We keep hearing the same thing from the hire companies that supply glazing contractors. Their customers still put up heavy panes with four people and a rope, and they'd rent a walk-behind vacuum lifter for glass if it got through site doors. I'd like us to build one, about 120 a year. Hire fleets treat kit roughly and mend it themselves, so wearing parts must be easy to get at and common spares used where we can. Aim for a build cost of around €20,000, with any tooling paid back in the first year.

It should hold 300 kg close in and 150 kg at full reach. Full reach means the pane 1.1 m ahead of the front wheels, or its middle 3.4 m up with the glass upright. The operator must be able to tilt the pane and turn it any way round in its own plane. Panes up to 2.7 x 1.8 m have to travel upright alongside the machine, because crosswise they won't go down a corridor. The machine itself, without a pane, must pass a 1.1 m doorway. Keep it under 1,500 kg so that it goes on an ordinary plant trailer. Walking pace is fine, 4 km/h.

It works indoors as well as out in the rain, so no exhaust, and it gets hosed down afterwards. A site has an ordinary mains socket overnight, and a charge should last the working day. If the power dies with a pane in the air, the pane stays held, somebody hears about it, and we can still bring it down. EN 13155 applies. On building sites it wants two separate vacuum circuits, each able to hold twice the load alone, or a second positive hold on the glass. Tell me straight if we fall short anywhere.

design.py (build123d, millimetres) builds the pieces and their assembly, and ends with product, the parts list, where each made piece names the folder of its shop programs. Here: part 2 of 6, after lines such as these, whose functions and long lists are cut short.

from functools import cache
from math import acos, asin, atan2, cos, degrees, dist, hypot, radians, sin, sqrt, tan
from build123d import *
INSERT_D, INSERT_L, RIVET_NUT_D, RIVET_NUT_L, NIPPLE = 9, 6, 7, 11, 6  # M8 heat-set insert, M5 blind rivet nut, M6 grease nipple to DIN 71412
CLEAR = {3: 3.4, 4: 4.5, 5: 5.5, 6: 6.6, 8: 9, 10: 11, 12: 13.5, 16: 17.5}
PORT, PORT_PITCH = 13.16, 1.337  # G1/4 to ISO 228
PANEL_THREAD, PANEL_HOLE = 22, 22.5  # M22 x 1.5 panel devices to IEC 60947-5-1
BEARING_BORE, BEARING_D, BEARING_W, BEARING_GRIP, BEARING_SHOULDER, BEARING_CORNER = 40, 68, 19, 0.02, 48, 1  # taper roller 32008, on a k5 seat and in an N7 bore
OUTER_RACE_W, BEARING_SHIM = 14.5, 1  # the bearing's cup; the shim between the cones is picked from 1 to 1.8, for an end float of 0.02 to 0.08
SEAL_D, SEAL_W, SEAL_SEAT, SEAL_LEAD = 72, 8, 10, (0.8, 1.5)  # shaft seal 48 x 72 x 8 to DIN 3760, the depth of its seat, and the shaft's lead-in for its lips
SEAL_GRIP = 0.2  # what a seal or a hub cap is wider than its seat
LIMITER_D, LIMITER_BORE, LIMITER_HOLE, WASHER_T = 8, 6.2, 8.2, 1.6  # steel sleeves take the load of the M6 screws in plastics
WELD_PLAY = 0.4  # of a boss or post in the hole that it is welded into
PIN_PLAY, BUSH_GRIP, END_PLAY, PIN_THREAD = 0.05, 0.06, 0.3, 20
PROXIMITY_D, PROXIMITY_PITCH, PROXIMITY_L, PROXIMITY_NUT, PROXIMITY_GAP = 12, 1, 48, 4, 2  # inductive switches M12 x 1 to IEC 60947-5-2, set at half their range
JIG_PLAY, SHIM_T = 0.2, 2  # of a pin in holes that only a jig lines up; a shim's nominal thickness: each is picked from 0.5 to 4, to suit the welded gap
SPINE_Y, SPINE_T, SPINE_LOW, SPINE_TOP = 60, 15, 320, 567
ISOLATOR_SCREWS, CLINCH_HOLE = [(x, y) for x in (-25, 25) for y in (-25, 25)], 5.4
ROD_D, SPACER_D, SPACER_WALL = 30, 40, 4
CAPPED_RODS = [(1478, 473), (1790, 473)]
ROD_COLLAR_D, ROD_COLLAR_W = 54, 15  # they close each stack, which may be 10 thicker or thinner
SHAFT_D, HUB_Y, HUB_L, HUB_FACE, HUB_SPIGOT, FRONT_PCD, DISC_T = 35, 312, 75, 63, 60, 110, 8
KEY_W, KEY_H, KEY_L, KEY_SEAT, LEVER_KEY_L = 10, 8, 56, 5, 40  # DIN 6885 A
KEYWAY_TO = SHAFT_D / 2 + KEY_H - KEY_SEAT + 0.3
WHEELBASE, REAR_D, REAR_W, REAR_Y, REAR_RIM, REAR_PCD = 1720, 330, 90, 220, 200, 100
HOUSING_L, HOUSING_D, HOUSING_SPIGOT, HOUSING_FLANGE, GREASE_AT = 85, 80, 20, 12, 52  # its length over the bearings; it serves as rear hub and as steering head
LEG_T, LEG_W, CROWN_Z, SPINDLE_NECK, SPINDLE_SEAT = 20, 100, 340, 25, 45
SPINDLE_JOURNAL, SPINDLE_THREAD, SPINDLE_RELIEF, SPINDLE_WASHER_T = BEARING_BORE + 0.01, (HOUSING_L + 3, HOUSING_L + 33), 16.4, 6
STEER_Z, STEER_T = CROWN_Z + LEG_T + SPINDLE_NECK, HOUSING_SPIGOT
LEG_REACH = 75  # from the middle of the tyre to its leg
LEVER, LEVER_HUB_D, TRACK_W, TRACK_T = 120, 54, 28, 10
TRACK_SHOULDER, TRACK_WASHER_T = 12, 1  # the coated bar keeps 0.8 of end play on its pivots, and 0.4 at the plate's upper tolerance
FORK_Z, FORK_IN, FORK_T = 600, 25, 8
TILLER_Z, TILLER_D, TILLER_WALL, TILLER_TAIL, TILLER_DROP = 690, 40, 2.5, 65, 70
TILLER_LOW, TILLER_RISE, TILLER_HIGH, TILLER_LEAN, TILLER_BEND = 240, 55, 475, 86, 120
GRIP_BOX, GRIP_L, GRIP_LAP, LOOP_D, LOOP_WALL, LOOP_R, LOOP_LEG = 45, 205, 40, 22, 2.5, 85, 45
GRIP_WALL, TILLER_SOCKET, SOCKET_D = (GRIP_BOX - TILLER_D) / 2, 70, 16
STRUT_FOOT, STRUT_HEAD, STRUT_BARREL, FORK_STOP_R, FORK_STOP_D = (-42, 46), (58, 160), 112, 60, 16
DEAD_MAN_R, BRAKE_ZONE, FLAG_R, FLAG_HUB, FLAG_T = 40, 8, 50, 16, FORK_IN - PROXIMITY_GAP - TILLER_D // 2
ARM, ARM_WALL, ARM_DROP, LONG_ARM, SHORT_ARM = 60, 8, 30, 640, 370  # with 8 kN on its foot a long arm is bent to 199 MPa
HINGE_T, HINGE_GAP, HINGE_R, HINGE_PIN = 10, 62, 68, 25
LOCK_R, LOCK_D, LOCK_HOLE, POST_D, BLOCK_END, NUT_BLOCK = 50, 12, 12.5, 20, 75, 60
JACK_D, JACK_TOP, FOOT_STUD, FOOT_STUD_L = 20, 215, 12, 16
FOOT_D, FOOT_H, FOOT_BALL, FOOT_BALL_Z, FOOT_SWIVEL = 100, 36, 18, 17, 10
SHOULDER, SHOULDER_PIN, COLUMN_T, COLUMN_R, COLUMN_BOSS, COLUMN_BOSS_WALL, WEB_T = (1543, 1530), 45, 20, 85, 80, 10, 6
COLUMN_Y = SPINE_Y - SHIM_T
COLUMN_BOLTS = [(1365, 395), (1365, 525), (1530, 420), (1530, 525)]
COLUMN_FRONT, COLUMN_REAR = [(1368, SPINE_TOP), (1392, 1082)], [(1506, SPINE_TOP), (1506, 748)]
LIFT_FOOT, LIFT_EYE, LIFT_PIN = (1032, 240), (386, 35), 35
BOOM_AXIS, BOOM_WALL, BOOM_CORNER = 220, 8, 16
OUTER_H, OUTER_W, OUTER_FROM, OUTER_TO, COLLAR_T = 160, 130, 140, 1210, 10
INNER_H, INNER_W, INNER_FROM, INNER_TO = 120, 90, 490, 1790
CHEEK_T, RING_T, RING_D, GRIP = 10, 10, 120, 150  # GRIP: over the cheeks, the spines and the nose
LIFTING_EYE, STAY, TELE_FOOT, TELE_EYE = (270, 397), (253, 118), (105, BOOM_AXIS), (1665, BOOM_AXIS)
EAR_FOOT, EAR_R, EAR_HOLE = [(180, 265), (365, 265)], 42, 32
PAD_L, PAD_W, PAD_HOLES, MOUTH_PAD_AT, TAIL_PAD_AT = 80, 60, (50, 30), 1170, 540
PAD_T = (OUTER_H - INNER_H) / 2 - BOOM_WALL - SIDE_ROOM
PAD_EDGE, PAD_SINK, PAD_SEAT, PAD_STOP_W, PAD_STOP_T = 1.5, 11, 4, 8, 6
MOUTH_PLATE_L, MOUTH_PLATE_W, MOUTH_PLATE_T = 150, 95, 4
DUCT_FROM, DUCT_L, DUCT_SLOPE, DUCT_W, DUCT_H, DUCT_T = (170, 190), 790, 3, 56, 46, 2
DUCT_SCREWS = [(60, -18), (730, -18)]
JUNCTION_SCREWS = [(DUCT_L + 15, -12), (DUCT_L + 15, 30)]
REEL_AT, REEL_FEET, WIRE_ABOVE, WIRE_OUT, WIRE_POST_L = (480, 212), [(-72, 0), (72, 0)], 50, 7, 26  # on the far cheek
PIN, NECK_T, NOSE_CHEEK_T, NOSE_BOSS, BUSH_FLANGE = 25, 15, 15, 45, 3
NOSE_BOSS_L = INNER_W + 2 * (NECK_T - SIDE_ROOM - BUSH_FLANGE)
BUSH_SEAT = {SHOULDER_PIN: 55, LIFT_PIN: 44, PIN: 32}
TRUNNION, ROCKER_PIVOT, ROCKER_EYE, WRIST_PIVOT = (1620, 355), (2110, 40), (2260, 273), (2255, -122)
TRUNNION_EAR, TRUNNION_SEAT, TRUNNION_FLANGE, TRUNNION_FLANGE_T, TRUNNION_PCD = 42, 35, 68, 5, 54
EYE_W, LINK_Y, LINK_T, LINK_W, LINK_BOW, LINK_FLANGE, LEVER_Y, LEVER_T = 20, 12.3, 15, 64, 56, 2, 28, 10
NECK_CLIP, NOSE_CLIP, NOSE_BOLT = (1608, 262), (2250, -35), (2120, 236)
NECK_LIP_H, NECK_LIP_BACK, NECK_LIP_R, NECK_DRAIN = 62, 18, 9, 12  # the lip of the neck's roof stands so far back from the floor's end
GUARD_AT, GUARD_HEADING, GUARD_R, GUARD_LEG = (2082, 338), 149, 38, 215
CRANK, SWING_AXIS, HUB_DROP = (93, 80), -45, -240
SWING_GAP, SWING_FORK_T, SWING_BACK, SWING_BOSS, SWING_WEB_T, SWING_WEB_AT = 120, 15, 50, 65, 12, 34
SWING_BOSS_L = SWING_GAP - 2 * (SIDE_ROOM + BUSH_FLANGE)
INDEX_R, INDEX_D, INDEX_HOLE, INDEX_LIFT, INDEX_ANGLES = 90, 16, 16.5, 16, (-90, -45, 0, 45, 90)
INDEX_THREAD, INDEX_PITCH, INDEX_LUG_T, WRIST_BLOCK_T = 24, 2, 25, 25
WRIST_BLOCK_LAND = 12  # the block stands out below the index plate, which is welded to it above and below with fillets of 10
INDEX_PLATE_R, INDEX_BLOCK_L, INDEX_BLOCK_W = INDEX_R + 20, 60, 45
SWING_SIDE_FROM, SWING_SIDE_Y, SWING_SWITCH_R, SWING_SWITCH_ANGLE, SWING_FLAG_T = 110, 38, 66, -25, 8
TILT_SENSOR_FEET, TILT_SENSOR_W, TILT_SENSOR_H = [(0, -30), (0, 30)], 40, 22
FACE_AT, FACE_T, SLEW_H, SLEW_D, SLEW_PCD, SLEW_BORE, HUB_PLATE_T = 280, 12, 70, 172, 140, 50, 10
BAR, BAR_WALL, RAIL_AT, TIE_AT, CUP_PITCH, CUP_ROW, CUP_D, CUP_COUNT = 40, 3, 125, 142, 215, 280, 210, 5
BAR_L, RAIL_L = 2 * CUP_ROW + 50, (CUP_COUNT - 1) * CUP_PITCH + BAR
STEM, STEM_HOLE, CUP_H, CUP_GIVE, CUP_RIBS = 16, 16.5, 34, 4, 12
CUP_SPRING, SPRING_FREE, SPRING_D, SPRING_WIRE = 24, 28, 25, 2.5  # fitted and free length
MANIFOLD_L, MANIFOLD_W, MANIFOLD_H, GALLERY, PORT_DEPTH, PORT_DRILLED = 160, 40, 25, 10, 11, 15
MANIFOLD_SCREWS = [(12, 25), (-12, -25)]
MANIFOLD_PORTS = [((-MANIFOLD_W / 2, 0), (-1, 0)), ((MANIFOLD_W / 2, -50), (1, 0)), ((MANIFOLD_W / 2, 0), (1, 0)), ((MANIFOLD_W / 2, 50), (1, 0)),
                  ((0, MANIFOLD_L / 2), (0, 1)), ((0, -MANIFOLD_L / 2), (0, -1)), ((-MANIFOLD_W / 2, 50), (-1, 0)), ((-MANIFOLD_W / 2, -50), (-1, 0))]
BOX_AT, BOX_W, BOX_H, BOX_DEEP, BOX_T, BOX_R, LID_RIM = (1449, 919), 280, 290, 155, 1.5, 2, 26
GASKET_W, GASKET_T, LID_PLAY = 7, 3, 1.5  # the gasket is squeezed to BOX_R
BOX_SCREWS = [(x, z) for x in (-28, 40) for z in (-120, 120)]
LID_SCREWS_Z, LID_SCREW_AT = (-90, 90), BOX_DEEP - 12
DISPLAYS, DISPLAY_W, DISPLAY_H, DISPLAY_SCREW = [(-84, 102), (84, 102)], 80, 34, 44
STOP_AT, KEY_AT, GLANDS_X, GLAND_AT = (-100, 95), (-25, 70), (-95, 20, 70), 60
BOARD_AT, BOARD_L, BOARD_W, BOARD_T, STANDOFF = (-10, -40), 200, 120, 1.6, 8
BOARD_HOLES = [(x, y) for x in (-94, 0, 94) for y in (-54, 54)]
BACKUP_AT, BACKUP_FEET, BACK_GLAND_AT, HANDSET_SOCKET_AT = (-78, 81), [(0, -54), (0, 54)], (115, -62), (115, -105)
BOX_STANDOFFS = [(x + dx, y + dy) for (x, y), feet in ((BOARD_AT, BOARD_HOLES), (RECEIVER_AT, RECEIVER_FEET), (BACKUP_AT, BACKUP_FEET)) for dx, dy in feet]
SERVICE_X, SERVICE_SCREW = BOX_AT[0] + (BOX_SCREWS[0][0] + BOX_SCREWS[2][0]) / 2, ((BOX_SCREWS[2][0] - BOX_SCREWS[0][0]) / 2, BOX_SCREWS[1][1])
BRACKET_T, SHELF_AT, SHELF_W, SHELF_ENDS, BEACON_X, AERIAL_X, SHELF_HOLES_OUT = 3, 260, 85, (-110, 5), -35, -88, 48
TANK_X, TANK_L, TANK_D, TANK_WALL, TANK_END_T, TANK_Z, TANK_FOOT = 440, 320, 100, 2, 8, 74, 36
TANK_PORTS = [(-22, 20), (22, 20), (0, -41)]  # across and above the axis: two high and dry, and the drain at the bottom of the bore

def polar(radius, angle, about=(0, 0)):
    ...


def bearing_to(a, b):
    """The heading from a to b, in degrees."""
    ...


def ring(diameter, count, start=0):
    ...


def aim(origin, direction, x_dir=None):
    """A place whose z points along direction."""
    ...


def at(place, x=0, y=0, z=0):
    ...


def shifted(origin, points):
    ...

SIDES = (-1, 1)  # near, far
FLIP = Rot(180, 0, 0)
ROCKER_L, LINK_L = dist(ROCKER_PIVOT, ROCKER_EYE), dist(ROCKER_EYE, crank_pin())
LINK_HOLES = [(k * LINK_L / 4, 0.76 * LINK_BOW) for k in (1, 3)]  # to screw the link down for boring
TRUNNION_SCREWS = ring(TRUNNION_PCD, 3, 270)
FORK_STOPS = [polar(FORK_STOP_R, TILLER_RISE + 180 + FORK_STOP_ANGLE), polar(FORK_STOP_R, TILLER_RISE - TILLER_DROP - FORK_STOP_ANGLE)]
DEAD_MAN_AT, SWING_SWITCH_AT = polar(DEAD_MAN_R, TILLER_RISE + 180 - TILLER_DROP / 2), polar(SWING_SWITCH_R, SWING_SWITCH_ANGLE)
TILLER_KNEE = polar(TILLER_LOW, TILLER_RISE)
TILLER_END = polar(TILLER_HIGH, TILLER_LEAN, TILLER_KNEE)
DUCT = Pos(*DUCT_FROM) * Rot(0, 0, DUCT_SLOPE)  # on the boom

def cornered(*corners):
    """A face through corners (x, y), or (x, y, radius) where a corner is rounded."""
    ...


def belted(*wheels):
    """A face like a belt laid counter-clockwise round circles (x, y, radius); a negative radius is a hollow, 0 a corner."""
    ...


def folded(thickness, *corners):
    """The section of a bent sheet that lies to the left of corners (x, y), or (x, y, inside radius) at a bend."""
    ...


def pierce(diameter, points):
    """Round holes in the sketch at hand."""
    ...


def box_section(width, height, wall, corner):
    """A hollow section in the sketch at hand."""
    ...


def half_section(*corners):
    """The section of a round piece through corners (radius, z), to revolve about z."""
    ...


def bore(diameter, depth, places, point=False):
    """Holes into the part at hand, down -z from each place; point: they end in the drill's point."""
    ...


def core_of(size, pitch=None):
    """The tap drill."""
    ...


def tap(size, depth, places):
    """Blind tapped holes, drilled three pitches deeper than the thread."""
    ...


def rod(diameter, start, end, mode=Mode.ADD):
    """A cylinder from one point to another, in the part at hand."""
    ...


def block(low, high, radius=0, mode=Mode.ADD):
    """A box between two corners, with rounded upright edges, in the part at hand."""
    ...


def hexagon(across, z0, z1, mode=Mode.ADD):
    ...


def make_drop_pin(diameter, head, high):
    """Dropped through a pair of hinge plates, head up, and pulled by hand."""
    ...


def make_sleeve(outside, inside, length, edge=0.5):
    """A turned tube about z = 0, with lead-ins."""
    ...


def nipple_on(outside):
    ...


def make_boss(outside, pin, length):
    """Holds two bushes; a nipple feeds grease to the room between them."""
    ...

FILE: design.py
def make_column_boss():
    """A tube between the column's sides, which holds the grease for the bushes in them."""
    with BuildPart() as boss:
        with BuildSketch():
            Circle(COLUMN_BOSS / 2)
            Circle(COLUMN_BOSS / 2 - COLUMN_BOSS_WALL, mode=Mode.SUBTRACT)
        extrude(amount=COLUMN_Y - COLUMN_T, both=True)
        bore(NIPPLE, COLUMN_BOSS / 2, [nipple_on(COLUMN_BOSS)])
    return boss.part


def make_nose_boss():
    return make_boss(NOSE_BOSS, PIN, NOSE_BOSS_L)


def make_swing_boss():
    return make_boss(SWING_BOSS, LIFT_PIN, SWING_BOSS_L)


def make_link_spacer():
    return make_sleeve(40, PIN + 0.2, EYE_W)


def make_bearing_spacer():
    """With its shim it stands between the two cones, so that the nut draws up solid and doesn't load the rollers."""
    return make_sleeve(BEARING_SHOULDER, BEARING_BORE + 0.2, HOUSING_L - 2 * BEARING_W - BEARING_SHIM)


def make_tiller_sleeve():
    return make_sleeve(19.8, 12.2, 2 * FORK_IN - 1)


def make_trunnion_bush():
    """Slid from outside over a solid trunnion of the tilt cylinder into the neck plate; its screws also tie the horns of the plate's ear."""
    r, outer, flange = (PIN + PIN_PLAY) / 2, (TRUNNION_SEAT - PIN_PLAY) / 2, TRUNNION_FLANGE / 2
    with BuildPart() as bush:
        revolve(half_section((r + 0.8, -NECK_T), (outer - 0.5, -NECK_T), (outer, 0.5 - NECK_T), (outer, 0), (flange, 0), (flange, TRUNNION_FLANGE_T - 1), (flange - 1, TRUNNION_FLANGE_T),
                             (r, TRUNNION_FLANGE_T), (r, 0.8 - NECK_T)))
        bore(CLEAR[6], TRUNNION_FLANGE_T, [Pos(*p, TRUNNION_FLANGE_T) for p in TRUNNION_SCREWS])
    return bush.part


# ================================================================ wheels and steering
def make_front_hub():
    r, flange = SHAFT_D / 2, FRONT_PCD / 2 + 14
    with BuildPart() as hub:
        revolve(half_section((r + 1, 0), (31, 0), (32, 1), (32, HUB_FACE - 14), (flange - 1, HUB_FACE - 14), (flange, HUB_FACE - 13), (flange, HUB_FACE - 1), (flange - 1, HUB_FACE),
                             (HUB_SPIGOT / 2 - 0.1, HUB_FACE), (HUB_SPIGOT / 2 - 0.1, HUB_L - 1), (HUB_SPIGOT / 2 - 1.1, HUB_L), (r, HUB_L), (r, 1)))
        block((0, -KEY_W / 2, 0), (KEYWAY_TO, KEY_W / 2, HUB_L), mode=Mode.SUBTRACT)
        bore(12, 14, [Pos(*p, HUB_FACE) for p in ring(FRONT_PCD, 6)])
    return hub.part


HOUSING_NIPPLE = aim((-HOUSING_D / 2, 0, GREASE_AT), (-1, 0, 0))


def make_bearing_housing():
    """Holds two taper roller bearings back to back, with a seat for a seal or a cap beyond each: twice as a rear hub, three times as a steering head."""
    r, seat, flange, top = HOUSING_D / 2, (BEARING_D - BEARING_GRIP) / 2, REAR_PCD / 2 + 9, HOUSING_SPIGOT + HOUSING_FLANGE
    mouth, low, high = SEAL_D / 2, -SEAL_SEAT, HOUSING_L + SEAL_SEAT
    half_bore = [(seat - 3, BEARING_W), (seat, BEARING_W), (seat, 0.5), (seat + 0.5, 0), (mouth, 0), (mouth, low + 1), (mouth + 0.5, low)]
    with BuildPart() as housing:
        revolve(half_section((r - 1, low), (r, low + 1), (r, HOUSING_SPIGOT), (flange, HOUSING_SPIGOT), (flange, top - 1), (flange - 1, top), (r, top), (r, high - 1), (r - 1, high),
                             *((radius, HOUSING_L - z) for radius, z in reversed(half_bore)), *half_bore))
        bore(10, HOUSING_FLANGE, [Pos(*p, top) for p in ring(REAR_PCD, 5, 180)])
        bore(NIPPLE, r - seat + 5, [HOUSING_NIPPLE])
    return housing.part


def seal_land(z, away):
    """The corners (radius, z) of a shoulder's rim at z, from its face to the land on which a seal runs; away is the way that the land goes."""
    return (BEARING_SHOULDER / 2 - SEAL_LEAD[0], z), (BEARING_SHOULDER / 2, z + away * SEAL_LEAD[1])


def make_spindle():
    """Stub axle or kingpin: welded in by its foot, with the seal's land, two bearing seats and an M20 end. A tyre that slides sideways under 5 kN bends it to 185 MPa."""
    r, foot, (start, end) = SPINDLE_JOURNAL / 2, -SPINDLE_NECK - LEG_T, SPINDLE_THREAD
    with BuildPart() as spindle:
        revolve(half_section((0, foot), (SPINDLE_SEAT / 2 - 1, foot), (SPINDLE_SEAT / 2, foot + 1), (SPINDLE_SEAT / 2, -SPINDLE_NECK), (BEARING_SHOULDER / 2, -SPINDLE_NECK), *reversed(seal_land(0, -1)),
                             (r, 0, BEARING_CORNER), (r, HOUSING_L - 2), (r - 1, HOUSING_L - 1), (SPINDLE_RELIEF / 2, HOUSING_L - 1), (SPINDLE_RELIEF / 2, start), (10, start), (10, end - 2), (8, end), (0, end)))
    return spindle.part


def make_wheel_leg():
    """Stands inside the tyre, from the stub axle up to the crown."""
    with BuildPart() as leg:
        with BuildSketch():
            add(belted((0, 0, 45), (LEG_W / 2, CROWN_Z - REAR_D / 2, 0), (-LEG_W / 2, CROWN_Z - REAR_D / 2, 0)))
            pierce(SPINDLE_SEAT + WELD_PLAY, [(0, 0)])
        extrude(amount=LEG_T)
    return leg.part


def make_leg_crown():
    """Reaches over the tyre to the kingpin, and forward as the steering arm."""
    edge = -LEG_REACH - LEG_T - 8
    with BuildPart() as crown:
        with BuildSketch():
            add(belted((0, 0, 44), (-LEVER, 0, 16), (-LEG_W / 2 - 28, -54, -20), (-LEG_W / 2 - 2, edge + 4, 4), (LEG_W / 2 + 2, edge + 4, 4)))
            pierce(SPINDLE_SEAT + WELD_PLAY, [(0, 0)])
            pierce(10, [(-LEVER, 0)])
        extrude(amount=LEG_T)
    return crown.part


def make_steering_lever():
    with BuildPart() as lever:
        with BuildSketch():
            add(belted((0, 0, 38), (-LEVER, 0, 16)))
            pierce(LEVER_HUB_D + WELD_PLAY, [(0, 0)])
            pierce(10, [(-LEVER, 0)])
        extrude(amount=LEG_T)
    return lever.part


def make_lever_hub():
    """Keyed to the tiller post and drawn against its bearings by a cap from below; the lower seal runs on its neck, and the track bar meets it at full lock."""
    r, outer, top = SHAFT_D / 2 + 0.03, LEVER_HUB_D / 2, STEER_Z - CROWN_Z
    neck = top - SEAL_SEAT - 2
    with BuildPart() as hub:
        revolve(half_section((r, 0), (outer - 1, 0), (outer, 1), (outer, neck - 1), (outer - 1, neck), (BEARING_SHOULDER / 2, neck), *reversed(seal_land(top, -1)), (r + 0.5, top), (r, top - 0.5)))
        block((0, -KEY_W / 2, 0), (KEYWAY_TO, KEY_W / 2, top), mode=Mode.SUBTRACT)
    return hub.part


def make_track_bar():
    """Turns both rear wheels alike with the tiller; they stand so close that they scrub 7 degrees at most."""
    with BuildPart() as bar:
        with BuildSketch():
            SlotCenterToCenter(2 * REAR_Y, TRACK_W, rotation=90)
            pierce(12, [(0, y) for y in (-REAR_Y, 0, REAR_Y)])
        extrude(amount=TRACK_T)
    return bar.part


def make_tiller_post():
    """From the steering lever up through the deck to the tiller's fork. Its keyseat is open below, so that the key goes in last."""
    r, stub, end = SPINDLE_JOURNAL / 2, SHAFT_D / 2, 0.5
    step, seat, top = STEER_Z - CROWN_Z + 1, STEER_Z + HOUSING_L - CROWN_Z, FORK_Z - LEG_T - CROWN_Z
    with BuildPart() as post:
        revolve(half_section((0, end), (stub - 1, end), (stub, end + 1), (stub, step), (r - 1, step), (r, step + 1), (r, seat), *seal_land(seat, 1), (BEARING_SHOULDER / 2, top),
                             (SPINDLE_SEAT / 2, top), (SPINDLE_SEAT / 2, top + LEG_T - 1), (SPINDLE_SEAT / 2 - 1, top + LEG_T), (0, top + LEG_T)))
        tap(10, PIN_THREAD, [Pos(0, 0, end) * FLIP])
        with BuildSketch(Plane.YZ.offset(stub - KEY_SEAT)):
            SlotOverall(2 * (LEVER_KEY_L + end), KEY_W, rotation=90)
        extrude(amount=KEY_H, mode=Mode.SUBTRACT)
    return post.part


def make_fork_base():
    with BuildPart() as base:
        with BuildSketch():
            RectangleRounded(72, 2 * (FORK_IN + FORK_T + 5), 6)
            pierce(SPINDLE_SEAT + WELD_PLAY, [(0, 0)])
        extrude(amount=LEG_T)
    return base.part


def make_fork_cheek():
    """About the tiller's pivot, with a horn for the gas spring and a lobe for the dead-man switch."""
    with BuildPart() as cheek:
        with BuildSketch():
            add(belted((-30, FORK_Z - TILLER_Z, 0), (30, FORK_Z - TILLER_Z, 0), (*FORK_STOPS[1], 18), (0, 0, 26), (*STRUT_FOOT, 14), (*DEAD_MAN_AT, 15)))
            pierce(PROXIMITY_D, [DEAD_MAN_AT])
            pierce(12.2, [(0, 0)])
            pierce(8.2, [STRUT_FOOT])
            pierce(FORK_STOP_D + WELD_PLAY, FORK_STOPS)
        extrude(amount=FORK_T)
    return cheek.part


def make_fork_stop():
    with BuildPart() as stop:
        with BuildSketch():
            Circle(FORK_STOP_D / 2)
        extrude(amount=FORK_IN + FORK_T, both=True)
    return stop.part


def make_tiller_tube():
    """Cranked; the cable of the tiller's switches runs inside it."""
    with BuildPart() as tube:
        with BuildLine() as path:
            FilletPolyline(polar(-TILLER_TAIL, TILLER_RISE), TILLER_KNEE, TILLER_END, radius=TILLER_BEND)
        with BuildSketch(Plane((*polar(-TILLER_TAIL, TILLER_RISE), 0), z_dir=(*polar(1, TILLER_RISE), 0))):
            Circle(TILLER_D / 2)
            Circle(TILLER_D / 2 - TILLER_WALL, mode=Mode.SUBTRACT)
        sweep(path=path.line)
        rod(20, (0, 0, -TILLER_D), (0, 0, TILLER_D), Mode.SUBTRACT)
        rod(SOCKET_D, (*polar(TILLER_SOCKET, TILLER_RISE), 0), (*polar(TILLER_SOCKET, TILLER_RISE), TILLER_D), Mode.SUBTRACT)
    return tube.part


def make_tiller_flag():
    """The dead-man switch's flat target: it sits over the sleeve's end, and is welded along the tiller's tail."""
    half = TILLER_DROP / 2 - BRAKE_ZONE
    with BuildPart() as flag:
        with BuildSketch():
            Circle(FLAG_R)
            add(cornered((0, 0), polar(2 * FLAG_R, -half), polar(2 * FLAG_R, half)), mode=Mode.INTERSECT)
            Circle(FLAG_HUB)
            pierce(20.2, [(0, 0)])
        extrude(amount=FLAG_T)
    return flag.part


def make_strut_lug():
    along, above = polar(hypot(*STRUT_HEAD), bearing_to((0, 0), STRUT_HEAD) - TILLER_RISE)
    with BuildPart() as lug:
        with BuildSketch():
            add(belted((along - 14, TILLER_D / 2, 0), (along + 30, TILLER_D / 2, 0), (along, above, 11)))
            pierce(8.2, [(along, above)])
        extrude(amount=WEB_T)
    return lug.part


def make_tiller_head():
    """A square tube over the tiller's end, set on edge, so that two faces take the loops."""
    with BuildPart() as head:
        with BuildSketch():
            box_section(GRIP_BOX, GRIP_BOX, GRIP_WALL, 2 * GRIP_WALL)
        extrude(amount=GRIP_L)
        bore(CLEAR[5], 4, [aim((-GRIP_BOX / 2, 0, GRIP_L - 15), (-1, 0, 0))])
    return head.part


def make_loop(radius, leg):
    """A U of tube that stands on x = 0."""
    with BuildPart() as loop:
        with BuildLine() as path:
            Line((0, -radius), (leg, -radius))
            ThreePointArc((leg, -radius), (leg + radius, 0), (leg, radius))
            Line((leg, radius), (0, radius))
        with BuildSketch(Plane((0, -radius, 0), z_dir=(1, 0, 0))):
            Circle(LOOP_D / 2)
            Circle(LOOP_D / 2 - LOOP_WALL, mode=Mode.SUBTRACT)
        sweep(path=path.line)
    return loop.part


def make_tiller_loop():
    return make_loop(LOOP_R, LOOP_LEG)


# ================================================================ outriggers
def make_hinge_block():
    """Its tail is short, so that its corners swing clear of the stop posts."""
    with BuildPart() as hinge:
        with BuildSketch(Plane.YZ.offset(-HINGE_PIN)):
            Rectangle(ARM, ARM)
        extrude(amount=HINGE_PIN + BLOCK_END)
        bore(HINGE_PIN, ARM, [Pos(0, 0, ARM / 2)])
        bore(LOCK_HOLE, ARM, [Pos(LOCK_R, 0, ARM / 2)])
    return hinge.part


def arm_slope(reach):
    return degrees(atan2(ARM_DROP, reach - BLOCK_END - NUT_BLOCK / 2))


def make_arm_tube(reach):
    """Falls toward the foot: both ends are mitred, so that they stand upright."""
    length, lean = ARM_DROP / sin(radians(arm_slope(reach))), ARM * tan(radians(arm_slope(reach)))
    with BuildPart() as tube:
        with BuildSketch(Plane.YZ.offset(-ARM)):
            box_section(ARM, ARM, ARM_WALL, 1.5 * ARM_WALL)
        extrude(amount=length + 2 * ARM)
        with BuildSketch(Plane.XZ):
            Polygon((lean, -ARM), (length + lean, -ARM), (length - lean, ARM), (-lean, ARM), align=None)
        extrude(amount=ARM, both=True, mode=Mode.INTERSECT)
    return tube.part


def make_long_arm():
    return make_arm_tube(LONG_ARM)


def make_short_arm():
    return make_arm_tube(SHORT_ARM)


def make_nut_block():
    with BuildPart() as nut:
        with BuildSketch(Plane.YZ):
            Rectangle(ARM, ARM)
        extrude(amount=NUT_BLOCK / 2, both=True)
        bore(JACK_D, ARM, [Pos(0, 0, ARM / 2)])
    return nut.part


def make_jack_screw():
    """M20, tapped below for the swivel foot's stud; z is the height over the floor."""
    r = JACK_D / 2
    with BuildPart() as screw:
        revolve(half_section((0, FOOT_H), (r - 1.8, FOOT_H), (r, FOOT_H + 1.8), (r, JACK_TOP - 1), (r - 1, JACK_TOP), (0, JACK_TOP)))
        tap(FOOT_STUD, FOOT_STUD_L + 2, [Pos(0, 0, FOOT_H) * FLIP])
    return screw.part


def make_jack_wing():
    with BuildPart() as wing:
        with BuildSketch():
            add(belted((-8, 0, 0), (8, 0, 0), (27, 30, 7), (0, 28, -12), (-27, 30, 7)))
        extrude(amount=8)
    return wing.part


def make_lock_pin():
    """Holds an arm at its heading."""
    return make_drop_pin(LOCK_D, 22, 14)


# ================================================================ column and control box
def make_column_side():
    with BuildPart() as side:
        with BuildSketch():
            add(belted((1343, 368, 8), (1490, 370, 10), (1550, 402, 10), (1552, SPINE_TOP - 10, 8), (COLUMN_REAR[0][0] + 6, SPINE_TOP + 4, -6), (*COLUMN_REAR[1], 0),
                       (*SHOULDER, COLUMN_R), (*COLUMN_FRONT[1], 0), (COLUMN_FRONT[0][0] - 6, SPINE_TOP + 4, -6), (1343, SPINE_TOP - 10, 8)))
            pierce(BUSH_SEAT[SHOULDER_PIN], [SHOULDER])
            pierce(16, COLUMN_BOLTS)
            pierce(ROD_D + 2, [CAPPED_RODS[0]])
            pierce(8, shifted(BOX_AT, BOX_SCREWS))
        extrude(amount=COLUMN_T)
    return side.part


def make_column_shim():
    """Slid down between the column and a spine."""
    with BuildPart() as shim:
        with BuildSketch():
            add(cornered((1345, 375, 5), (1490, 375, 5), (1550, 405, 5), (1550, 555, 5), (1345, 555, 5)))
            pierce(CLEAR[16], COLUMN_BOLTS)
            pierce(ROD_D + 2, [CAPPED_RODS[0]])
        extrude(amount=SHIM_T)
    return shim.part


def make_column_front():
    (x0, z0), (x1, z1) = COLUMN_FRONT
    with BuildPart() as web:
        with BuildSketch():
            add(folded(WEB_T, (SHOULDER[0] - COLUMN_R + 5, SHOULDER[1] + 8), (x1 + 4, z1, 12), (x0 + 4, z0)))
        extrude(amount=COLUMN_Y - COLUMN_T, both=True)
    return web.part


def make_column_rear():
    (x0, z0), (x1, z1) = COLUMN_REAR
    with BuildPart() as web:
        with BuildSketch():
            add(folded(WEB_T, (x0 - 4, z0), (x1 - 4, z1, 12), (SHOULDER[0] + COLUMN_R - 5, SHOULDER[1] - 10)))
        extrude(amount=COLUMN_Y - COLUMN_T, both=True)
    return web.part


def on_shelf(x):
    return aim((x, SHELF_AT, SHELF_HOLES_OUT), (0, 1, 0), (1, 0, 0))


def make_signal_bracket():
    """Holds the sounder with its beacon, and the aerial, in the open."""
    (x, y), (rear, front) = SERVICE_SCREW, SHELF_ENDS
    with BuildPart() as bracket:
        with BuildSketch(Plane.YZ):
            add(folded(BRACKET_T, (y - 15, 0), (SHELF_AT, 0, 4), (SHELF_AT, SHELF_W)))
        extrude(amount=-rear, both=True)
        with BuildSketch():
            add(cornered((-x - 14, y - 15, 5), (x + 14, y - 15, 5), (x + 14, y + 15, 5), (front, SHELF_AT - 40), (front, SHELF_AT), (rear, SHELF_AT), (rear, SHELF_AT - 40)))
        extrude(amount=SHELF_W, mode=Mode.INTERSECT)
        bore(CLEAR[8], BRACKET_T, [Pos(side * x, y, BRACKET_T) for side in SIDES])
        bore(PANEL_HOLE, BRACKET_T, [on_shelf(BEACON_X), on_shelf(AERIAL_X)])
    return bracket.part


def fold_tray(width, height, depth):
    """A tray of BOX_T sheet in the part at hand, open toward +z; the welds that close its four corners are left out."""
    edge = BOX_R + BOX_T
    for plane, span, length in ((Plane.XZ, width, height), (Plane.YZ, height, width)):
        section = folded(BOX_T, (-span / 2, depth), (-span / 2, 0, BOX_R), (span / 2, 0, BOX_R), (span / 2, depth))
        extrude(plane * section, length / 2 - edge, both=True)


def box_wall(side, along, out):
    """A place on the box's wall that faces side (x, y), so far along it and out from the back."""
    return aim((side[0] * BOX_W / 2 or along, side[1] * BOX_H / 2 or along, out), (*side, 0))


def box_devices():
    """The stop button on top, the key switch at the rear, three glands below, and in the back a fourth gland and the handset's socket."""
    return [box_wall((0, 1), *STOP_AT), box_wall((1, 0), *KEY_AT), *(box_wall((0, -1), x, GLAND_AT) for x in GLANDS_X), Pos(*BACK_GLAND_AT) * FLIP, Pos(*HANDSET_SOCKET_AT) * FLIP]


def lid_screws():
    return [box_wall((side, 0), z, LID_SCREW_AT) for side in SIDES for z in LID_SCREWS_Z]


def make_control_box():
    with BuildPart() as box:
        fold_tray(BOX_W, BOX_H, BOX_DEEP)
        bore(CLEAR[8], BOX_T, [Pos(*p, BOX_T) for p in BOX_SCREWS])
        bore(4.2, BOX_T, [Pos(*p, BOX_T) for p in BOX_STANDOFFS])
        bore(PANEL_HOLE, BOX_T, box_devices())
        bore(CLINCH_HOLE, BOX_T, lid_screws())
    return box.part


LID_W, LID_H = (size + 2 * BOX_T + LID_PLAY for size in (BOX_W, BOX_H))
LID = Pos(0, 0, BOX_DEEP + BOX_R + BOX_T) * Rot(0, 180, 0)  # on the box


def make_box_lid():
    with BuildPart() as lid:
        fold_tray(LID_W, LID_H, LID_RIM)
        for x, y in DISPLAYS:
            block((x - DISPLAY_W / 2, y - DISPLAY_H / 2, 0), (x + DISPLAY_W / 2, y + DISPLAY_H / 2, BOX_T), 1, Mode.SUBTRACT)
        bore(CLEAR[3], BOX_T, [Pos(x + side * DISPLAY_SCREW, y, BOX_T) for x, y in DISPLAYS for side in SIDES])
        bore(CLEAR[4], BOX_T, [LID.inverse() * p * Pos(0, 0, BOX_T + LID_PLAY / 2) for p in lid_screws()])
    return lid.part


def make_control_board():
    """Works the valves, the rotation and the contactor, limits the load, and watches the vacuum; its watchdog drops the drives."""
    with BuildPart() as board:
        with BuildSketch():
            Rectangle(BOARD_L, BOARD_W)
            pierce(3.2, BOARD_HOLES)
        extrude(amount=BOARD_T)
    return board.part


# ================================================================ boom
def pad_places(along, height, width):
    """The four faces of a boom tube at along: top, bottom, far, near; z looks outward, x along the boom."""
    return [aim((along, BOOM_AXIS + up * height / 2, out * width / 2), (0, up, out), (1, 0, 0)) for up, out in ((1, 0), (-1, 0), (0, 1), (0, -1))]


PAD_SCREWS = [(x * PAD_HOLES[0] / 2, y * PAD_HOLES[1] / 2) for x in SIDES for y in SIDES]

def make_outer_tube():
    """Seamless, so that the tail pads meet no weld bead inside it."""
    with BuildPart() as tube:
        with BuildSketch(Plane.YZ.offset(OUTER_FROM)):
            with Locations((BOOM_AXIS, 0)):
                box_section(OUTER_H, OUTER_W, BOOM_WALL, BOOM_CORNER)
        extrude(amount=OUTER_TO - OUTER_FROM)
        bore(CLEAR[8], BOOM_WALL, [face * Pos(*p) for face in pad_places(MOUTH_PAD_AT, OUTER_H, OUTER_W) for p in PAD_SCREWS])
    return tube.part


def make_boom_cheek():
    """Tapers along the outer tube, with the shoulder's eye and the lift cylinder's lug."""
    with BuildPart() as cheek:
        with BuildSketch():
            add(belted((0, 0, 92), (215, -45, -118), (*LIFT_EYE, 52), (520, 45, -75), (1000, 162, 10), (1000, 300, 10), (385, 218, 100), (-120, 165, 68)))
            pierce(SHOULDER_PIN, [(0, 0)])
            pierce(LIFT_PIN, [LIFT_EYE])
            pierce(PIN, [STAY, TELE_FOOT])
            pierce(6, [*(at(DUCT, *p)[:2] for p in (*DUCT_SCREWS, *JUNCTION_SCREWS)), *shifted(REEL_AT, REEL_FEET)])
        extrude(amount=CHEEK_T)
    return cheek.part


def make_lifting_ear():
    """Lapped onto a cheek; a crane's shackle goes through it."""
    with BuildPart() as ear:
        with BuildSketch():
            add(belted(*((*p, 5) for p in EAR_FOOT), (*LIFTING_EYE, EAR_R)))
            pierce(EAR_HOLE, [LIFTING_EYE])
        extrude(amount=CHEEK_T)
    return ear.part


def make_shoulder_ring():
    """Stiffens the cheek round the shoulder pin, which passes clear through it."""
    with BuildPart() as doubler:
        with BuildSketch():
            Circle(RING_D / 2)
            pierce(SHOULDER_PIN + 1, [(0, 0)])
        extrude(amount=RING_T)
    return doubler.part


def make_mouth_collar():
    """Stiffens the mouth of the outer tube; its lip stands out below, where the inner tube bears."""
    with BuildPart() as collar:
        with BuildSketch():
            with Locations((0, -9)):
                RectangleRounded(OUTER_W + 10, OUTER_H + 26, 14)
            RectangleRounded(OUTER_W - 2 * BOOM_WALL + 1, OUTER_H - 2 * BOOM_WALL + 1, BOOM_CORNER - BOOM_WALL, mode=Mode.SUBTRACT)
        extrude(amount=COLLAR_T)
    return collar.part


def make_mouth_plate():
    """Doubles a wall of the outer tube over a mouth pad."""
    with BuildPart() as plate:
        with BuildSketch():
            with Locations((OUTER_TO - MOUTH_PAD_AT - 2, 0)):
                RectangleRounded(MOUTH_PLATE_L, MOUTH_PLATE_W, 4, align=(Align.MAX, Align.CENTER))
            pierce(CLEAR[8], PAD_SCREWS)
        extrude(amount=MOUTH_PLATE_T)
    return plate.part


def make_pad():
    """The blank of a nylon wear pad, with a lead-in all round its running face."""
    with BuildPart() as pad:
        with BuildSketch():
            Rectangle(PAD_L, PAD_W)
        extrude(amount=PAD_T)
        chamfer(pad.edges().group_by(Axis.Z)[-1], PAD_EDGE)
    return pad.part


def make_mouth_pad():
    """Screwed inside the mouth of the outer tube by four brass inserts; it slides out of the mouth to be changed."""
    with BuildPart() as pad:
        add(make_pad())
        bore(INSERT_D, PAD_T, [Pos(*p, PAD_T) for p in PAD_SCREWS])
    return pad.part


def make_tail_pad():
    """Screwed onto the tail of the inner tube."""
    with BuildPart() as pad:
        add(make_pad())
        bore(LIMITER_HOLE, PAD_T, [Pos(*p, PAD_T) for p in PAD_SCREWS])
        bore(PAD_SINK, PAD_T - PAD_SEAT, [Pos(*p, PAD_T) for p in PAD_SCREWS])
    return pad.part


def make_pad_shim(screw):
    """Under a pad: it takes up the tubes' tolerance, and later the wear."""
    with BuildPart() as shim:
        with BuildSketch():
            RectangleRounded(PAD_L - 2, PAD_W - 4, 3)
            pierce(CLEAR[screw], PAD_SCREWS)
        extrude(amount=SHIM_T)
    return shim.part


def make_mouth_shim():
    return make_pad_shim(8)


def make_tail_shim():
    return make_pad_shim(6)


def make_pad_stop():
    """Welded across the inner tube at each end of the upper and the lower tail pad, it takes their drag off the screws."""
    with BuildPart() as stop:
        with BuildSketch(Plane.XZ):
            Rectangle(PAD_STOP_W, PAD_STOP_T, align=(Align.CENTER, Align.MIN))
        extrude(amount=PAD_W / 2 - 2, both=True)
    return stop.part


def make_hose_duct():
    """The bright channel on the near cheek."""
    with BuildPart() as duct:
        with BuildSketch(Plane.YZ):
            add(folded(DUCT_T, (-DUCT_W / 2, 0), (-DUCT_W / 2, -DUCT_H, 2), (DUCT_W / 2, -DUCT_H, 2), (DUCT_W / 2, 0)))
        extrude(amount=DUCT_L)
        bore(CLEAR[6], DUCT_T, [Pos(*p, DUCT_T - DUCT_H) for p in DUCT_SCREWS])
    return duct.part


def make_inner_tube():
    with BuildPart() as tube:
        with BuildSketch(Plane.YZ.offset(INNER_FROM)):
            with Locations((BOOM_AXIS, 0)):
                box_section(INNER_H, INNER_W, BOOM_WALL, BOOM_CORNER)
        extrude(amount=INNER_TO - INNER_FROM)
        bore(6, BOOM_WALL, [face * Pos(*p) for face in pad_places(TAIL_PAD_AT, INNER_H, INNER_W) for p in PAD_SCREWS])
        bore(PIN, INNER_W, [Pos(*TELE_EYE, INNER_W / 2)])
    return tube.part


NECK_FLOOR = (INNER_TO, BOOM_AXIS - INNER_H / 2), (2075, 112)


def make_neck_plate(seat=TRUNNION_SEAT):
    """Laps the inner tube and droops to the nose; the tilt cylinder's trunnion drops into the slot of its ear."""
    with BuildPart() as plate:
        with BuildSketch():
            add(belted((1585, 174, 10), (1750, 100, -60), (2072, 108, 8), (2145, 150, 10), (*NOSE_BOLT, 22), (2040, 308, -60), (1730, 340, -60), (*TRUNNION, TRUNNION_EAR), (1585, 280, 10)))
            pierce(seat, [TRUNNION])
            with Locations(TRUNNION):
                Rectangle(PIN + 1, 2 * TRUNNION_EAR, align=(Align.CENTER, Align.MIN), mode=Mode.SUBTRACT)
            pierce(6, shifted(TRUNNION, TRUNNION_SCREWS))
            pierce(PIN, [TELE_EYE])
            pierce(8, [NECK_CLIP])
            pierce(12, [NOSE_BOLT])
        extrude(amount=NECK_T)
    return plate.part


def make_neck_floor():
    """Ties the neck plates below."""
    with BuildPart() as plate:
        with BuildSketch():
            Rectangle(round(dist(*NECK_FLOOR)) - 3, INNER_W, align=(Align.MIN, Align.CENTER))
        extrude(amount=FORK_T)
    return plate.part


def make_neck_roof():
    """Closes the neck to a box, which takes the twist of a pane swung aside. It falls away under the tilt rod; its lip stands on the floor, with a notch that drains the tube."""
    heading = bearing_to(*NECK_FLOOR)
    foot = polar(FORK_T, heading + 90, polar(-NECK_LIP_BACK, heading, NECK_FLOOR[1]))
    with BuildPart() as roof:
        with BuildSketch():
            add(folded(WEB_T, (INNER_TO, BOOM_AXIS + INNER_H / 2 - BOOM_WALL), (*polar(NECK_LIP_H, heading + 90, foot), NECK_LIP_R), foot))
        extrude(amount=INNER_W / 2, both=True)
        bore(NECK_DRAIN, WEB_T, [aim((*foot, 0), (*polar(-1, heading), 0))])
    return roof.part


def make_nose_cheek():
    with BuildPart() as cheek:
        with BuildSketch():
            add(belted((*WRIST_PIVOT, 36), (2278, -10, 16), (2158, 362, 14), (*polar(-GUARD_R - 15, GUARD_HEADING + 90, GUARD_AT), 0), (*polar(GUARD_R + 15, GUARD_HEADING + 90, GUARD_AT), 0), (*ROCKER_PIVOT, 38)))
            pierce(PIN, [WRIST_PIVOT, ROCKER_PIVOT])
            pierce(8, [NOSE_CLIP])
            pierce(CLEAR[12], [NOSE_BOLT])
        extrude(amount=NOSE_CHEEK_T)
    return cheek.part


def make_hose_guard():
    """The loop behind the nose."""
    return make_loop(GUARD_R, GUARD_LEG)


def make_rocker_plate():
    with BuildPart() as plate:
        with BuildSketch():
            add(belted((0, 0, 33), (ROCKER_L, 0, 28)))
            pierce(NOSE_BOSS + WELD_PLAY, [(0, 0)])
            pierce(PIN, [(ROCKER_L, 0)])
        extrude(amount=LEVER_T)
    return plate.part


def make_tilt_link():
    """Bowed round the nose. The pair yields at 109 kN; the cylinder, stalled at its relief valves, gives it 100 at most."""
    with BuildPart() as link:
        with BuildSketch():
            with BuildLine(mode=Mode.PRIVATE) as middle:
                ThreePointArc((0, 0), (LINK_L / 2, LINK_BOW), (LINK_L, 0))
            SlotArc(middle.edge(), LINK_W)
            pierce(POST_D + WELD_PLAY, [(LINK_L / 2, LINK_BOW)])
            pierce(BUSH_SEAT[PIN], [(0, 0), (LINK_L, 0)])
            pierce(CLEAR[6], LINK_HOLES)
        extrude(amount=LINK_T)
    return link.part


def make_link_tie():
    """Joins the two halves of the link."""
    with BuildPart() as tie:
        with BuildSketch():
            Circle(POST_D / 2)
        extrude(amount=LINK_Y + LINK_T, both=True)
    return tie.part


# ================================================================ wrist and head
def make_wrist_plate():
    """From the tilt pin and its crank down behind the swing pin; it stands on the upper fork plate."""
    top, back, bottom = HUB_DROP + SWING_GAP / 2 + SWING_FORK_T, SWING_AXIS - SWING_BACK, HUB_DROP - SWING_GAP / 2 - SWING_FORK_T
    with BuildPart() as plate:
        with BuildSketch():
            add(belted((0, 0, 34), (back - 35, top - 20, 20), (back - 22, bottom + 10, 10), (back, bottom, 0), (back, top, 0), (SWING_AXIS + 28, top, 0), (*CRANK, 28)))
            pierce(NOSE_BOSS + WELD_PLAY, [(0, 0)])
            pierce(PIN, [CRANK])
        extrude(amount=LEVER_T)
    return plate.part


def make_wrist_block():
    """Fills the wrist plates behind the swing pin, so that they bear the head when it is swung aside; both fork plates are welded across its face, and the tilt sensor sits on its back."""
    with BuildPart() as filler:
        with BuildSketch():
            with Locations((0, WRIST_BLOCK_LAND / 2)):
                Rectangle(2 * LEVER_Y, SWING_GAP + 2 * SWING_FORK_T + WRIST_BLOCK_LAND)
        extrude(amount=WRIST_BLOCK_T)
        tap(6, 10, [Pos(*p, WRIST_BLOCK_T) for p in TILT_SENSOR_FEET])
    return filler.part


def make_upper_fork():
    with BuildPart() as plate:
        with BuildSketch():
            add(belted((0, 0, 48), (-SWING_BACK, 48, 0), (-SWING_BACK, -48, 0)))
            pierce(LIFT_PIN, [(0, 0)])
        extrude(amount=SWING_FORK_T)
    return plate.part


def make_index_plate():
    """The lower fork plate, with a hole for the index pin every 45 degrees. With 300 kg swung aside and face down the pin bears 19 kN."""
    with BuildPart() as plate:
        with BuildSketch():
            add(belted((0, 0, INDEX_PLATE_R), (-SWING_BACK, INDEX_PLATE_R - 8, 0), (-SWING_BACK, 8 - INDEX_PLATE_R, 0)))
            pierce(LIFT_PIN, [(0, 0)])
            pierce(INDEX_HOLE, [polar(INDEX_R, angle) for angle in INDEX_ANGLES])
        extrude(amount=SWING_FORK_T)
    return plate.part


def make_swing_web():
    """Top and bottom of the swing arm; the lower one holds the swing switch. Its straight flanks meet the wrist plates at 90 degrees each way."""
    with BuildPart() as web:
        with BuildSketch():
            add(belted((0, 0, 45), (22, -SWING_BACK, 0), (FACE_AT, -SWING_BACK, 0), (FACE_AT, SWING_BACK, 0), (22, SWING_BACK, 0)))
            pierce(SWING_BOSS + WELD_PLAY, [(0, 0)])
            pierce(PROXIMITY_D + 0.5, [SWING_SWITCH_AT])
        extrude(amount=SWING_WEB_T)
    return web.part


def make_swing_side():
    """Two of these close the swing arm to a box, in which the vacuum lines run; with 300 kg it is bent to 20 MPa."""
    with BuildPart() as side:
        with BuildSketch():
            Rectangle(FACE_AT - SWING_SIDE_FROM, 2 * SWING_WEB_AT, align=(Align.MIN, Align.CENTER))
        extrude(amount=WEB_T)
    return side.part


def make_swing_flag():
    """Welded on the index plate, it lies under the swing switch only while the head is straight."""
    with BuildPart() as flag:
        with BuildSketch():
            RectangleRounded(20, 20, 2)
        extrude(amount=SWING_FLAG_T)
    return flag.part


INDEX_LUG_AT = -SWING_GAP / 2 - SWING_FORK_T - 1 - INDEX_LUG_T
INDEX_BLOCK_AT, INDEX_BLOCK_H = INDEX_PLATE_R + 6, -INDEX_LUG_AT - INDEX_LUG_T - SWING_WEB_AT - SWING_WEB_T


def make_face_plate():
    """Takes the slewing drive: six M12 on a circle of 140."""
    with BuildPart() as plate:
        with BuildSketch():
            Circle(SLEW_D / 2)
            pierce(CLEAR[12], ring(SLEW_PCD, 6))
            pierce(SLEW_BORE, [(0, 0)])
        extrude(amount=FACE_T)
    return plate.part


def make_index_block():
    """Hangs the index lug under the swing arm, just outside the index plate."""
    with BuildPart() as hanger:
        with BuildSketch(Plane.YZ):
            Rectangle(INDEX_BLOCK_W, INDEX_BLOCK_H, align=(Align.CENTER, Align.MIN))
        extrude(amount=INDEX_BLOCK_L)
    return hanger.part


def make_index_lug():
    end, half = INDEX_BLOCK_AT + INDEX_BLOCK_L + 10, INDEX_BLOCK_W / 2 + 10
    with BuildPart() as lug:
        with BuildSketch():
            add(belted((INDEX_R, 0, half - 2), (end - 5, 5 - half, 5), (end - 5, half - 5, 5)))
            pierce(INDEX_THREAD, [(INDEX_R, 0)])
        extrude(amount=INDEX_LUG_T)
    return lug.part


def make_hub_plate():
    """Across the backs of the rails; the vacuum lines come through its middle."""
    with BuildPart() as plate:
        with BuildSketch():
            RectangleRounded(240, 2 * RAIL_AT + 20, 20)
            pierce(CLEAR[12], ring(SLEW_PCD, 6))
            pierce(SLEW_BORE, [(0, 0)])
        extrude(amount=HUB_PLATE_T)
    return plate.part


def make_frame_rail():
    with BuildPart() as rail:
        with BuildSketch(Plane.YZ):
            box_section(BAR, BAR, BAR_WALL, 2 * BAR_WALL)
        extrude(amount=RAIL_L / 2, both=True)
    return rail.part


def make_frame_tie():
    """Two of these between the rails frame the hub."""
    with BuildPart() as tie:
        with BuildSketch(Plane.XZ):
            box_section(BAR, BAR, BAR_WALL, 2 * BAR_WALL)
        extrude(amount=RAIL_AT - BAR / 2, both=True)
    return tie.part


def make_cup_bar():
    """A rung of the frame, with a cup's stem through each end."""
    with BuildPart() as bar:
        with BuildSketch(Plane.XZ):
            box_section(BAR, BAR, BAR_WALL, 2 * BAR_WALL)
        extrude(amount=BAR_L / 2, both=True)
        bore(STEM_HOLE, BAR, [Pos(0, side * CUP_ROW, BAR / 2) for side in SIDES])
    return bar.part


def make_manifold_bar():
    """A rung that also carries a manifold."""
    with BuildPart() as bar:
        add(make_cup_bar())
        bore(RIVET_NUT_D, BAR_WALL, [Pos(*p, BAR / 2) for p in MANIFOLD_SCREWS])
    return bar.part


def manifold_ports():
    return [aim((*mouth, MANIFOLD_H / 2), (*facing, 0), (0, 0, 1)) for mouth, facing in MANIFOLD_PORTS]


def make_manifold():
    """Shares one vacuum circuit among five cups, a gauge and a sensor; all ports are G1/4."""
    with BuildPart() as manifold:
        with BuildSketch():
            Rectangle(MANIFOLD_W, MANIFOLD_L)
            pierce(CLEAR[5], MANIFOLD_SCREWS)
        extrude(amount=MANIFOLD_H)
        rod(GALLERY, (0, -MANIFOLD_L / 2, MANIFOLD_H / 2), (0, MANIFOLD_L / 2, MANIFOLD_H / 2), Mode.SUBTRACT)
        bore(core_of(PORT, PORT_PITCH), PORT_DRILLED, manifold_ports(), point=True)
        bore(PORT, PORT_DEPTH, manifold_ports())
    return manifold.part


def make_cup_spring():
    with BuildPart() as spring:
        with BuildSketch():
            Circle(SPRING_D / 2)
            Circle(SPRING_D / 2 - SPRING_WIRE, mode=Mode.SUBTRACT)
        extrude(amount=CUP_SPRING)
    return spring.part


def make_tank_shell():
    """A vacuum reserve of 2.3 litres, galvanised inside and out through its ports."""
    with BuildPart() as shell:
        with BuildSketch():
            Circle(TANK_D / 2)
            Circle(TANK_D / 2 - TANK_WALL, mode=Mode.SUBTRACT)
        extrude(amount=TANK_L)
    return shell.part


def tank_ports():
    return [aim((TANK_END_T, y, TANK_Z + z), (1, 0, 0), (0, 0, 1)) for y, z in TANK_PORTS]


def make_tank_end():
    """Closes the tank and stands it on the spine; three G1/4 ports, so that it drains at whichever end stands lower."""
    half = TANK_D / 2 + 6
    with BuildPart() as end:
        with BuildSketch(Plane.XZ):
            add(folded(TANK_END_T, (0, TANK_Z + half), (0, 0, 12), (TANK_FOOT + 14, 0)))
        extrude(amount=half, both=True)
        with BuildSketch(Plane.YZ):
            add(cornered((-half, 0), (half, 0), (half, TANK_Z + half, half), (-half, TANK_Z + half, half)))
        extrude(amount=2 * TANK_FOOT, mode=Mode.INTERSECT)
        bore(PORT, TANK_END_T, tank_ports())
        bore(CLEAR[8], TANK_END_T, [Pos(TANK_FOOT, 0, TANK_END_T)])
    return end.part


# ================================================================ standard parts
def shank(size, length):
    return (0, -length), (size / 2 - 0.6, -length), (size / 2, 0.6 - length)


def make_cap_screw(size, length):
    """ISO 4762."""
    head, key = {4: (7, 3), 5: (8.5, 4), 6: (10, 5), 8: (13, 6), 10: (16, 8), 12: (18, 10)}[size]
    with BuildPart() as screw:
        revolve(half_section(*shank(size, length), (size / 2, 0), (head / 2, 0), (head / 2, 0.9 * size), (head / 2 - 0.1 * size, size), (0, size)))
        hexagon(key, 0.45 * size, size, Mode.SUBTRACT)
    return screw.part


def make_button_screw(size, length):
    """ISO 7380."""
    head, key, high = {3: (5.7, 2), 4: (7.6, 2.5), 5: (9.5, 3), 6: (10.5, 4), 8: (14, 5)}[size] + (0.55 * size,)
    with BuildPart() as screw:
        revolve(half_section(*shank(size, length), (size / 2, 0), (head / 2, 0), (head / 2, 0.15 * high), (0.45 * head, 0.45 * high), (0.22 * head, high), (0, high)))
        hexagon(key, 0.4 * high, high, Mode.SUBTRACT)
    return screw.part


def make_countersunk_screw(size, length):
    """ISO 10642."""
    with BuildPart() as screw:
        revolve(half_section(*shank(size, length), (size / 2, -0.62 * size), (1.12 * size, 0), (0, 0)))
        hexagon({8: 5, 10: 6}[size], -0.44 * size, 0, Mode.SUBTRACT)
    return screw.part


ACROSS_FLATS = {6: 10, 8: 13, 10: 16, 12: 18, 16: 24, 20: 30}


def make_bolt(size, length):
    """ISO 4017."""
    with BuildPart() as bolt:
        revolve(half_section(*shank(size, length), (size / 2, 0), (0, 0)))
        hexagon(ACROSS_FLATS[size], 0, {8: 5.3, 10: 6.4, 12: 7.5, 16: 10}[size])
    return bolt.part


def make_lock_nut(size):
    """ISO 7040."""
    high, across = {8: 6.8, 12: 10.8, 16: 14.8, 20: 18}[size], ACROSS_FLATS[size]
    with BuildPart() as nut:
        hexagon(across, 0, high)
        revolve(half_section((0, high), (0.47 * across, high), (0.4 * across, high + 0.3 * size), (0, high + 0.3 * size)))
        rod(size, (0, 0, 0), (0, 0, 2 * size), Mode.SUBTRACT)
    return nut.part


def make_nut(size, high):
    """ISO 4032 or 4035."""
    with BuildPart() as nut:
        hexagon(ACROSS_FLATS[size], 0, high)
        rod(size, (0, 0, 0), (0, 0, high), Mode.SUBTRACT)
    return nut.part


def make_ring(outside, inside, height):
    """A washer, standoff, dowel or bearing ring, standing on z = 0."""
    with BuildPart() as washer:
        with BuildSketch():
            Circle(outside / 2)
            if inside:
                Circle(inside / 2, mode=Mode.SUBTRACT)
        extrude(amount=height)
    return washer.part


def make_shim_ring(pin):
    """DIN 988."""
    return make_ring(pin + 10, pin + 0.1, SHIM_T)


def make_rod_collar():
    """A slit collar; its tangent screw is drawn as one with it."""
    with BuildPart() as collar:
        add(make_ring(ROD_COLLAR_D, ROD_D, ROD_COLLAR_W))
        block((0, -0.8, 0), (ROD_COLLAR_D, 0.8, ROD_COLLAR_W), mode=Mode.SUBTRACT)
        rod(6, (21, -10, ROD_COLLAR_W / 2), (21, 10, ROD_COLLAR_W / 2))
        rod(10, (21, 10, ROD_COLLAR_W / 2), (21, 19, ROD_COLLAR_W / 2))
    return collar.part


def make_nose_knob():
    with BuildPart() as knob:
        revolve(half_section(*shank(6, 10), (3, 0), (7, 0), (7, 8), (13, 11, 2), (13, 20, 4), (0, 21)))
    return knob.part


def make_insert():
    with BuildPart() as insert:
        revolve(half_section((4, 0), (4, -INSERT_L), (INSERT_D / 2, -INSERT_L), (INSERT_D / 2, 0)))
    return insert.part


def make_bearing_inner():
    r = BEARING_BORE / 2
    with BuildPart() as race:
        revolve(half_section((r, 0), (25.5, 0), (25.5, 3), (27.5, 3), (30.5, BEARING_W - 4), (25.5, BEARING_W - 4), (25.5, BEARING_W), (r, BEARING_W, BEARING_CORNER + 0.2)))
    return race.part


def make_bearing_outer():
    """The open cup; its back lies on z = 0."""
    r = BEARING_D / 2
    with BuildPart() as race:
        revolve(half_section((r, 0), (r, OUTER_RACE_W), (26.77 + OUTER_RACE_W / 4, OUTER_RACE_W), (26.77, 0)))
    return race.part


def make_shaft_seal():
    """DIN 3760 AS, with a dust lip; pressed in from z = 0 down. Its lips are drawn as they lie on the shaft."""
    r, lip = (SEAL_D + SEAL_GRIP) / 2, BEARING_SHOULDER / 2
    with BuildPart() as seal:
        revolve(half_section((r, 0), (r, 1 - SEAL_W), (r - 0.5, -SEAL_W), (r - 2.5, -SEAL_W), (r - 2.5, -2.5), (lip + 3.5, -2.5), (lip + 3.5, 1 - SEAL_W), (lip + 1, 1 - SEAL_W),
                             (lip, 2 - SEAL_W), (lip, 2.5 - SEAL_W), (lip + 1.2, -2.5), (lip, -0.5), (lip, 0)))
    return seal.part


def make_hub_cap():
    """A drawn steel grease cap, driven in from z = 0 down as far as its bead; it covers the spindle's nut."""
    r, high = (SEAL_D + SEAL_GRIP) / 2, SPINDLE_THREAD[1] - HOUSING_L - SEAL_SEAT + 4
    with BuildPart() as cap:
        revolve(half_section((r - 1, -SEAL_W), (r - 0.4, -SEAL_W), (r, 1 - SEAL_W), (r, 0), (r + 2.5, 0), (r + 2.5, 2), (r, 2), (r - 3, high, 9), (0, high),
                             (0, high - 1), (r - 4, high - 1, 8), (r - 1, 2)))
    return cap.part


def make_nipple():
    """DIN 71412 A."""
    with BuildPart() as nipple:
        revolve(half_section((0, -5.5), (NIPPLE / 2, -5.5), (NIPPLE / 2, 0), (2.4, 0), (2.4, 6), (3.25, 8), (2, 11), (0, 11)))
        hexagon(7, 0, 3)
    return nipple.part


def make_earth_tag():
    with BuildPart() as tag:
        add(make_ring(12, 6.4, WASHER_T))
        block((4, -3, 0), (18, 3, WASHER_T))
    return tag.part


def make_lid_gasket():
    """Stuck into the lid; drawn at its free thickness."""
    with BuildPart() as gasket:
        with BuildSketch():
            box_section(BOX_W, BOX_H, GASKET_W, GASKET_W + 1)
        extrude(amount=GASKET_T)
    return gasket.part


def make_clinch_nut():
    with BuildPart() as nut:
        revolve(half_section((2, -0.9), (2.7, -0.9), (2.7, 0), (3.95, 0), (3.95, 2), (2, 2)))
    return nut.part


def make_shoulder_screw():
    top = TRACK_SHOULDER + 9
    with BuildPart() as screw:
        revolve(half_section(*shank(10, 14), (5, 0), (5.97, 0), (5.97, TRACK_SHOULDER), (9, TRACK_SHOULDER), (9, top - 1), (8, top), (0, top)))
        hexagon(6, top - 5, top, Mode.SUBTRACT)
    return screw.part


def make_key(length=KEY_L):
    with BuildPart() as key:
        with BuildSketch():
            SlotOverall(length, KEY_W)
        extrude(amount=KEY_H)
    return key.part


def make_tube_plug():
    inside = BAR - 2 * BAR_WALL
    with BuildPart() as plug:
        block((-BAR / 2, -BAR / 2, 0), (BAR / 2, BAR / 2, 3), 2 * BAR_WALL)
        block((-inside / 2, -inside / 2, -12), (inside / 2, inside / 2, 0), BAR_WALL)
        block((-13, -13, -12), (13, 13, 0), 2, Mode.SUBTRACT)
    return plug.part


CLIP_EYE = (0, 30, 19)


def make_hose_clip():
    (_, y, z) = CLIP_EYE
    with BuildPart() as clip:
        block((-10, -10, 0), (10, y, 2), 4)
        rod(2 * z, (-10, y, z), (10, y, z))
        rod(2 * z - 4, (-10, y, z), (10, y, z), Mode.SUBTRACT)
        bore(CLEAR[8], 2, [Pos(0, 0, 2)])
    return clip.part


# ================================================================ bought wheels and drives
def make_tyre(diameter, width, rim, lugs):
    """A solid tyre about z = 0, with two grooves round it and notches in its shoulders."""
    r, half = diameter / 2, width / 2
    with BuildPart() as tyre:
        revolve(half_section((rim / 2, 4 - half), (rim / 2 + 22, -half, 30), (r, -half, 22), (r, -17), (r - 5, -16), (r - 5, -12), (r, -11),
                             (r, 11), (r - 5, 12), (r - 5, 16), (r, 17), (r, half, 22), (rim / 2 + 22, half, 30), (rim / 2, half - 4)))
        if lugs:
            with Locations(*(Rot(0, 0, (k + 0.5) * 360 / lugs) * Pos(r, 0, side * (half - 12)) for k in range(lugs) for side in SIDES)):
                Box(14, 7, 24, mode=Mode.SUBTRACT)
    return tyre.part


def make_rim(rim, width, middle, pilot, circle, count, size):
    """A dished steel rim; z = 0 lies on the hub, the tyre's middle at z = middle."""
    r, low, high, flat = rim / 2, middle - width / 2 + 4, middle + width / 2 - 4, circle / 2 + 16
    with BuildPart() as wheel:
        revolve(half_section((pilot / 2, 0), (flat + 2, 0), (r - 6, high - 26), (r - 6, low), (r, low), (r, high), (r - 6, high), (r - 10, high - 16), (flat, DISC_T), (pilot / 2, DISC_T)))
        bore(CLEAR[size], DISC_T, [Pos(*p, DISC_T) for p in ring(circle, count, 180)])
    return wheel.part
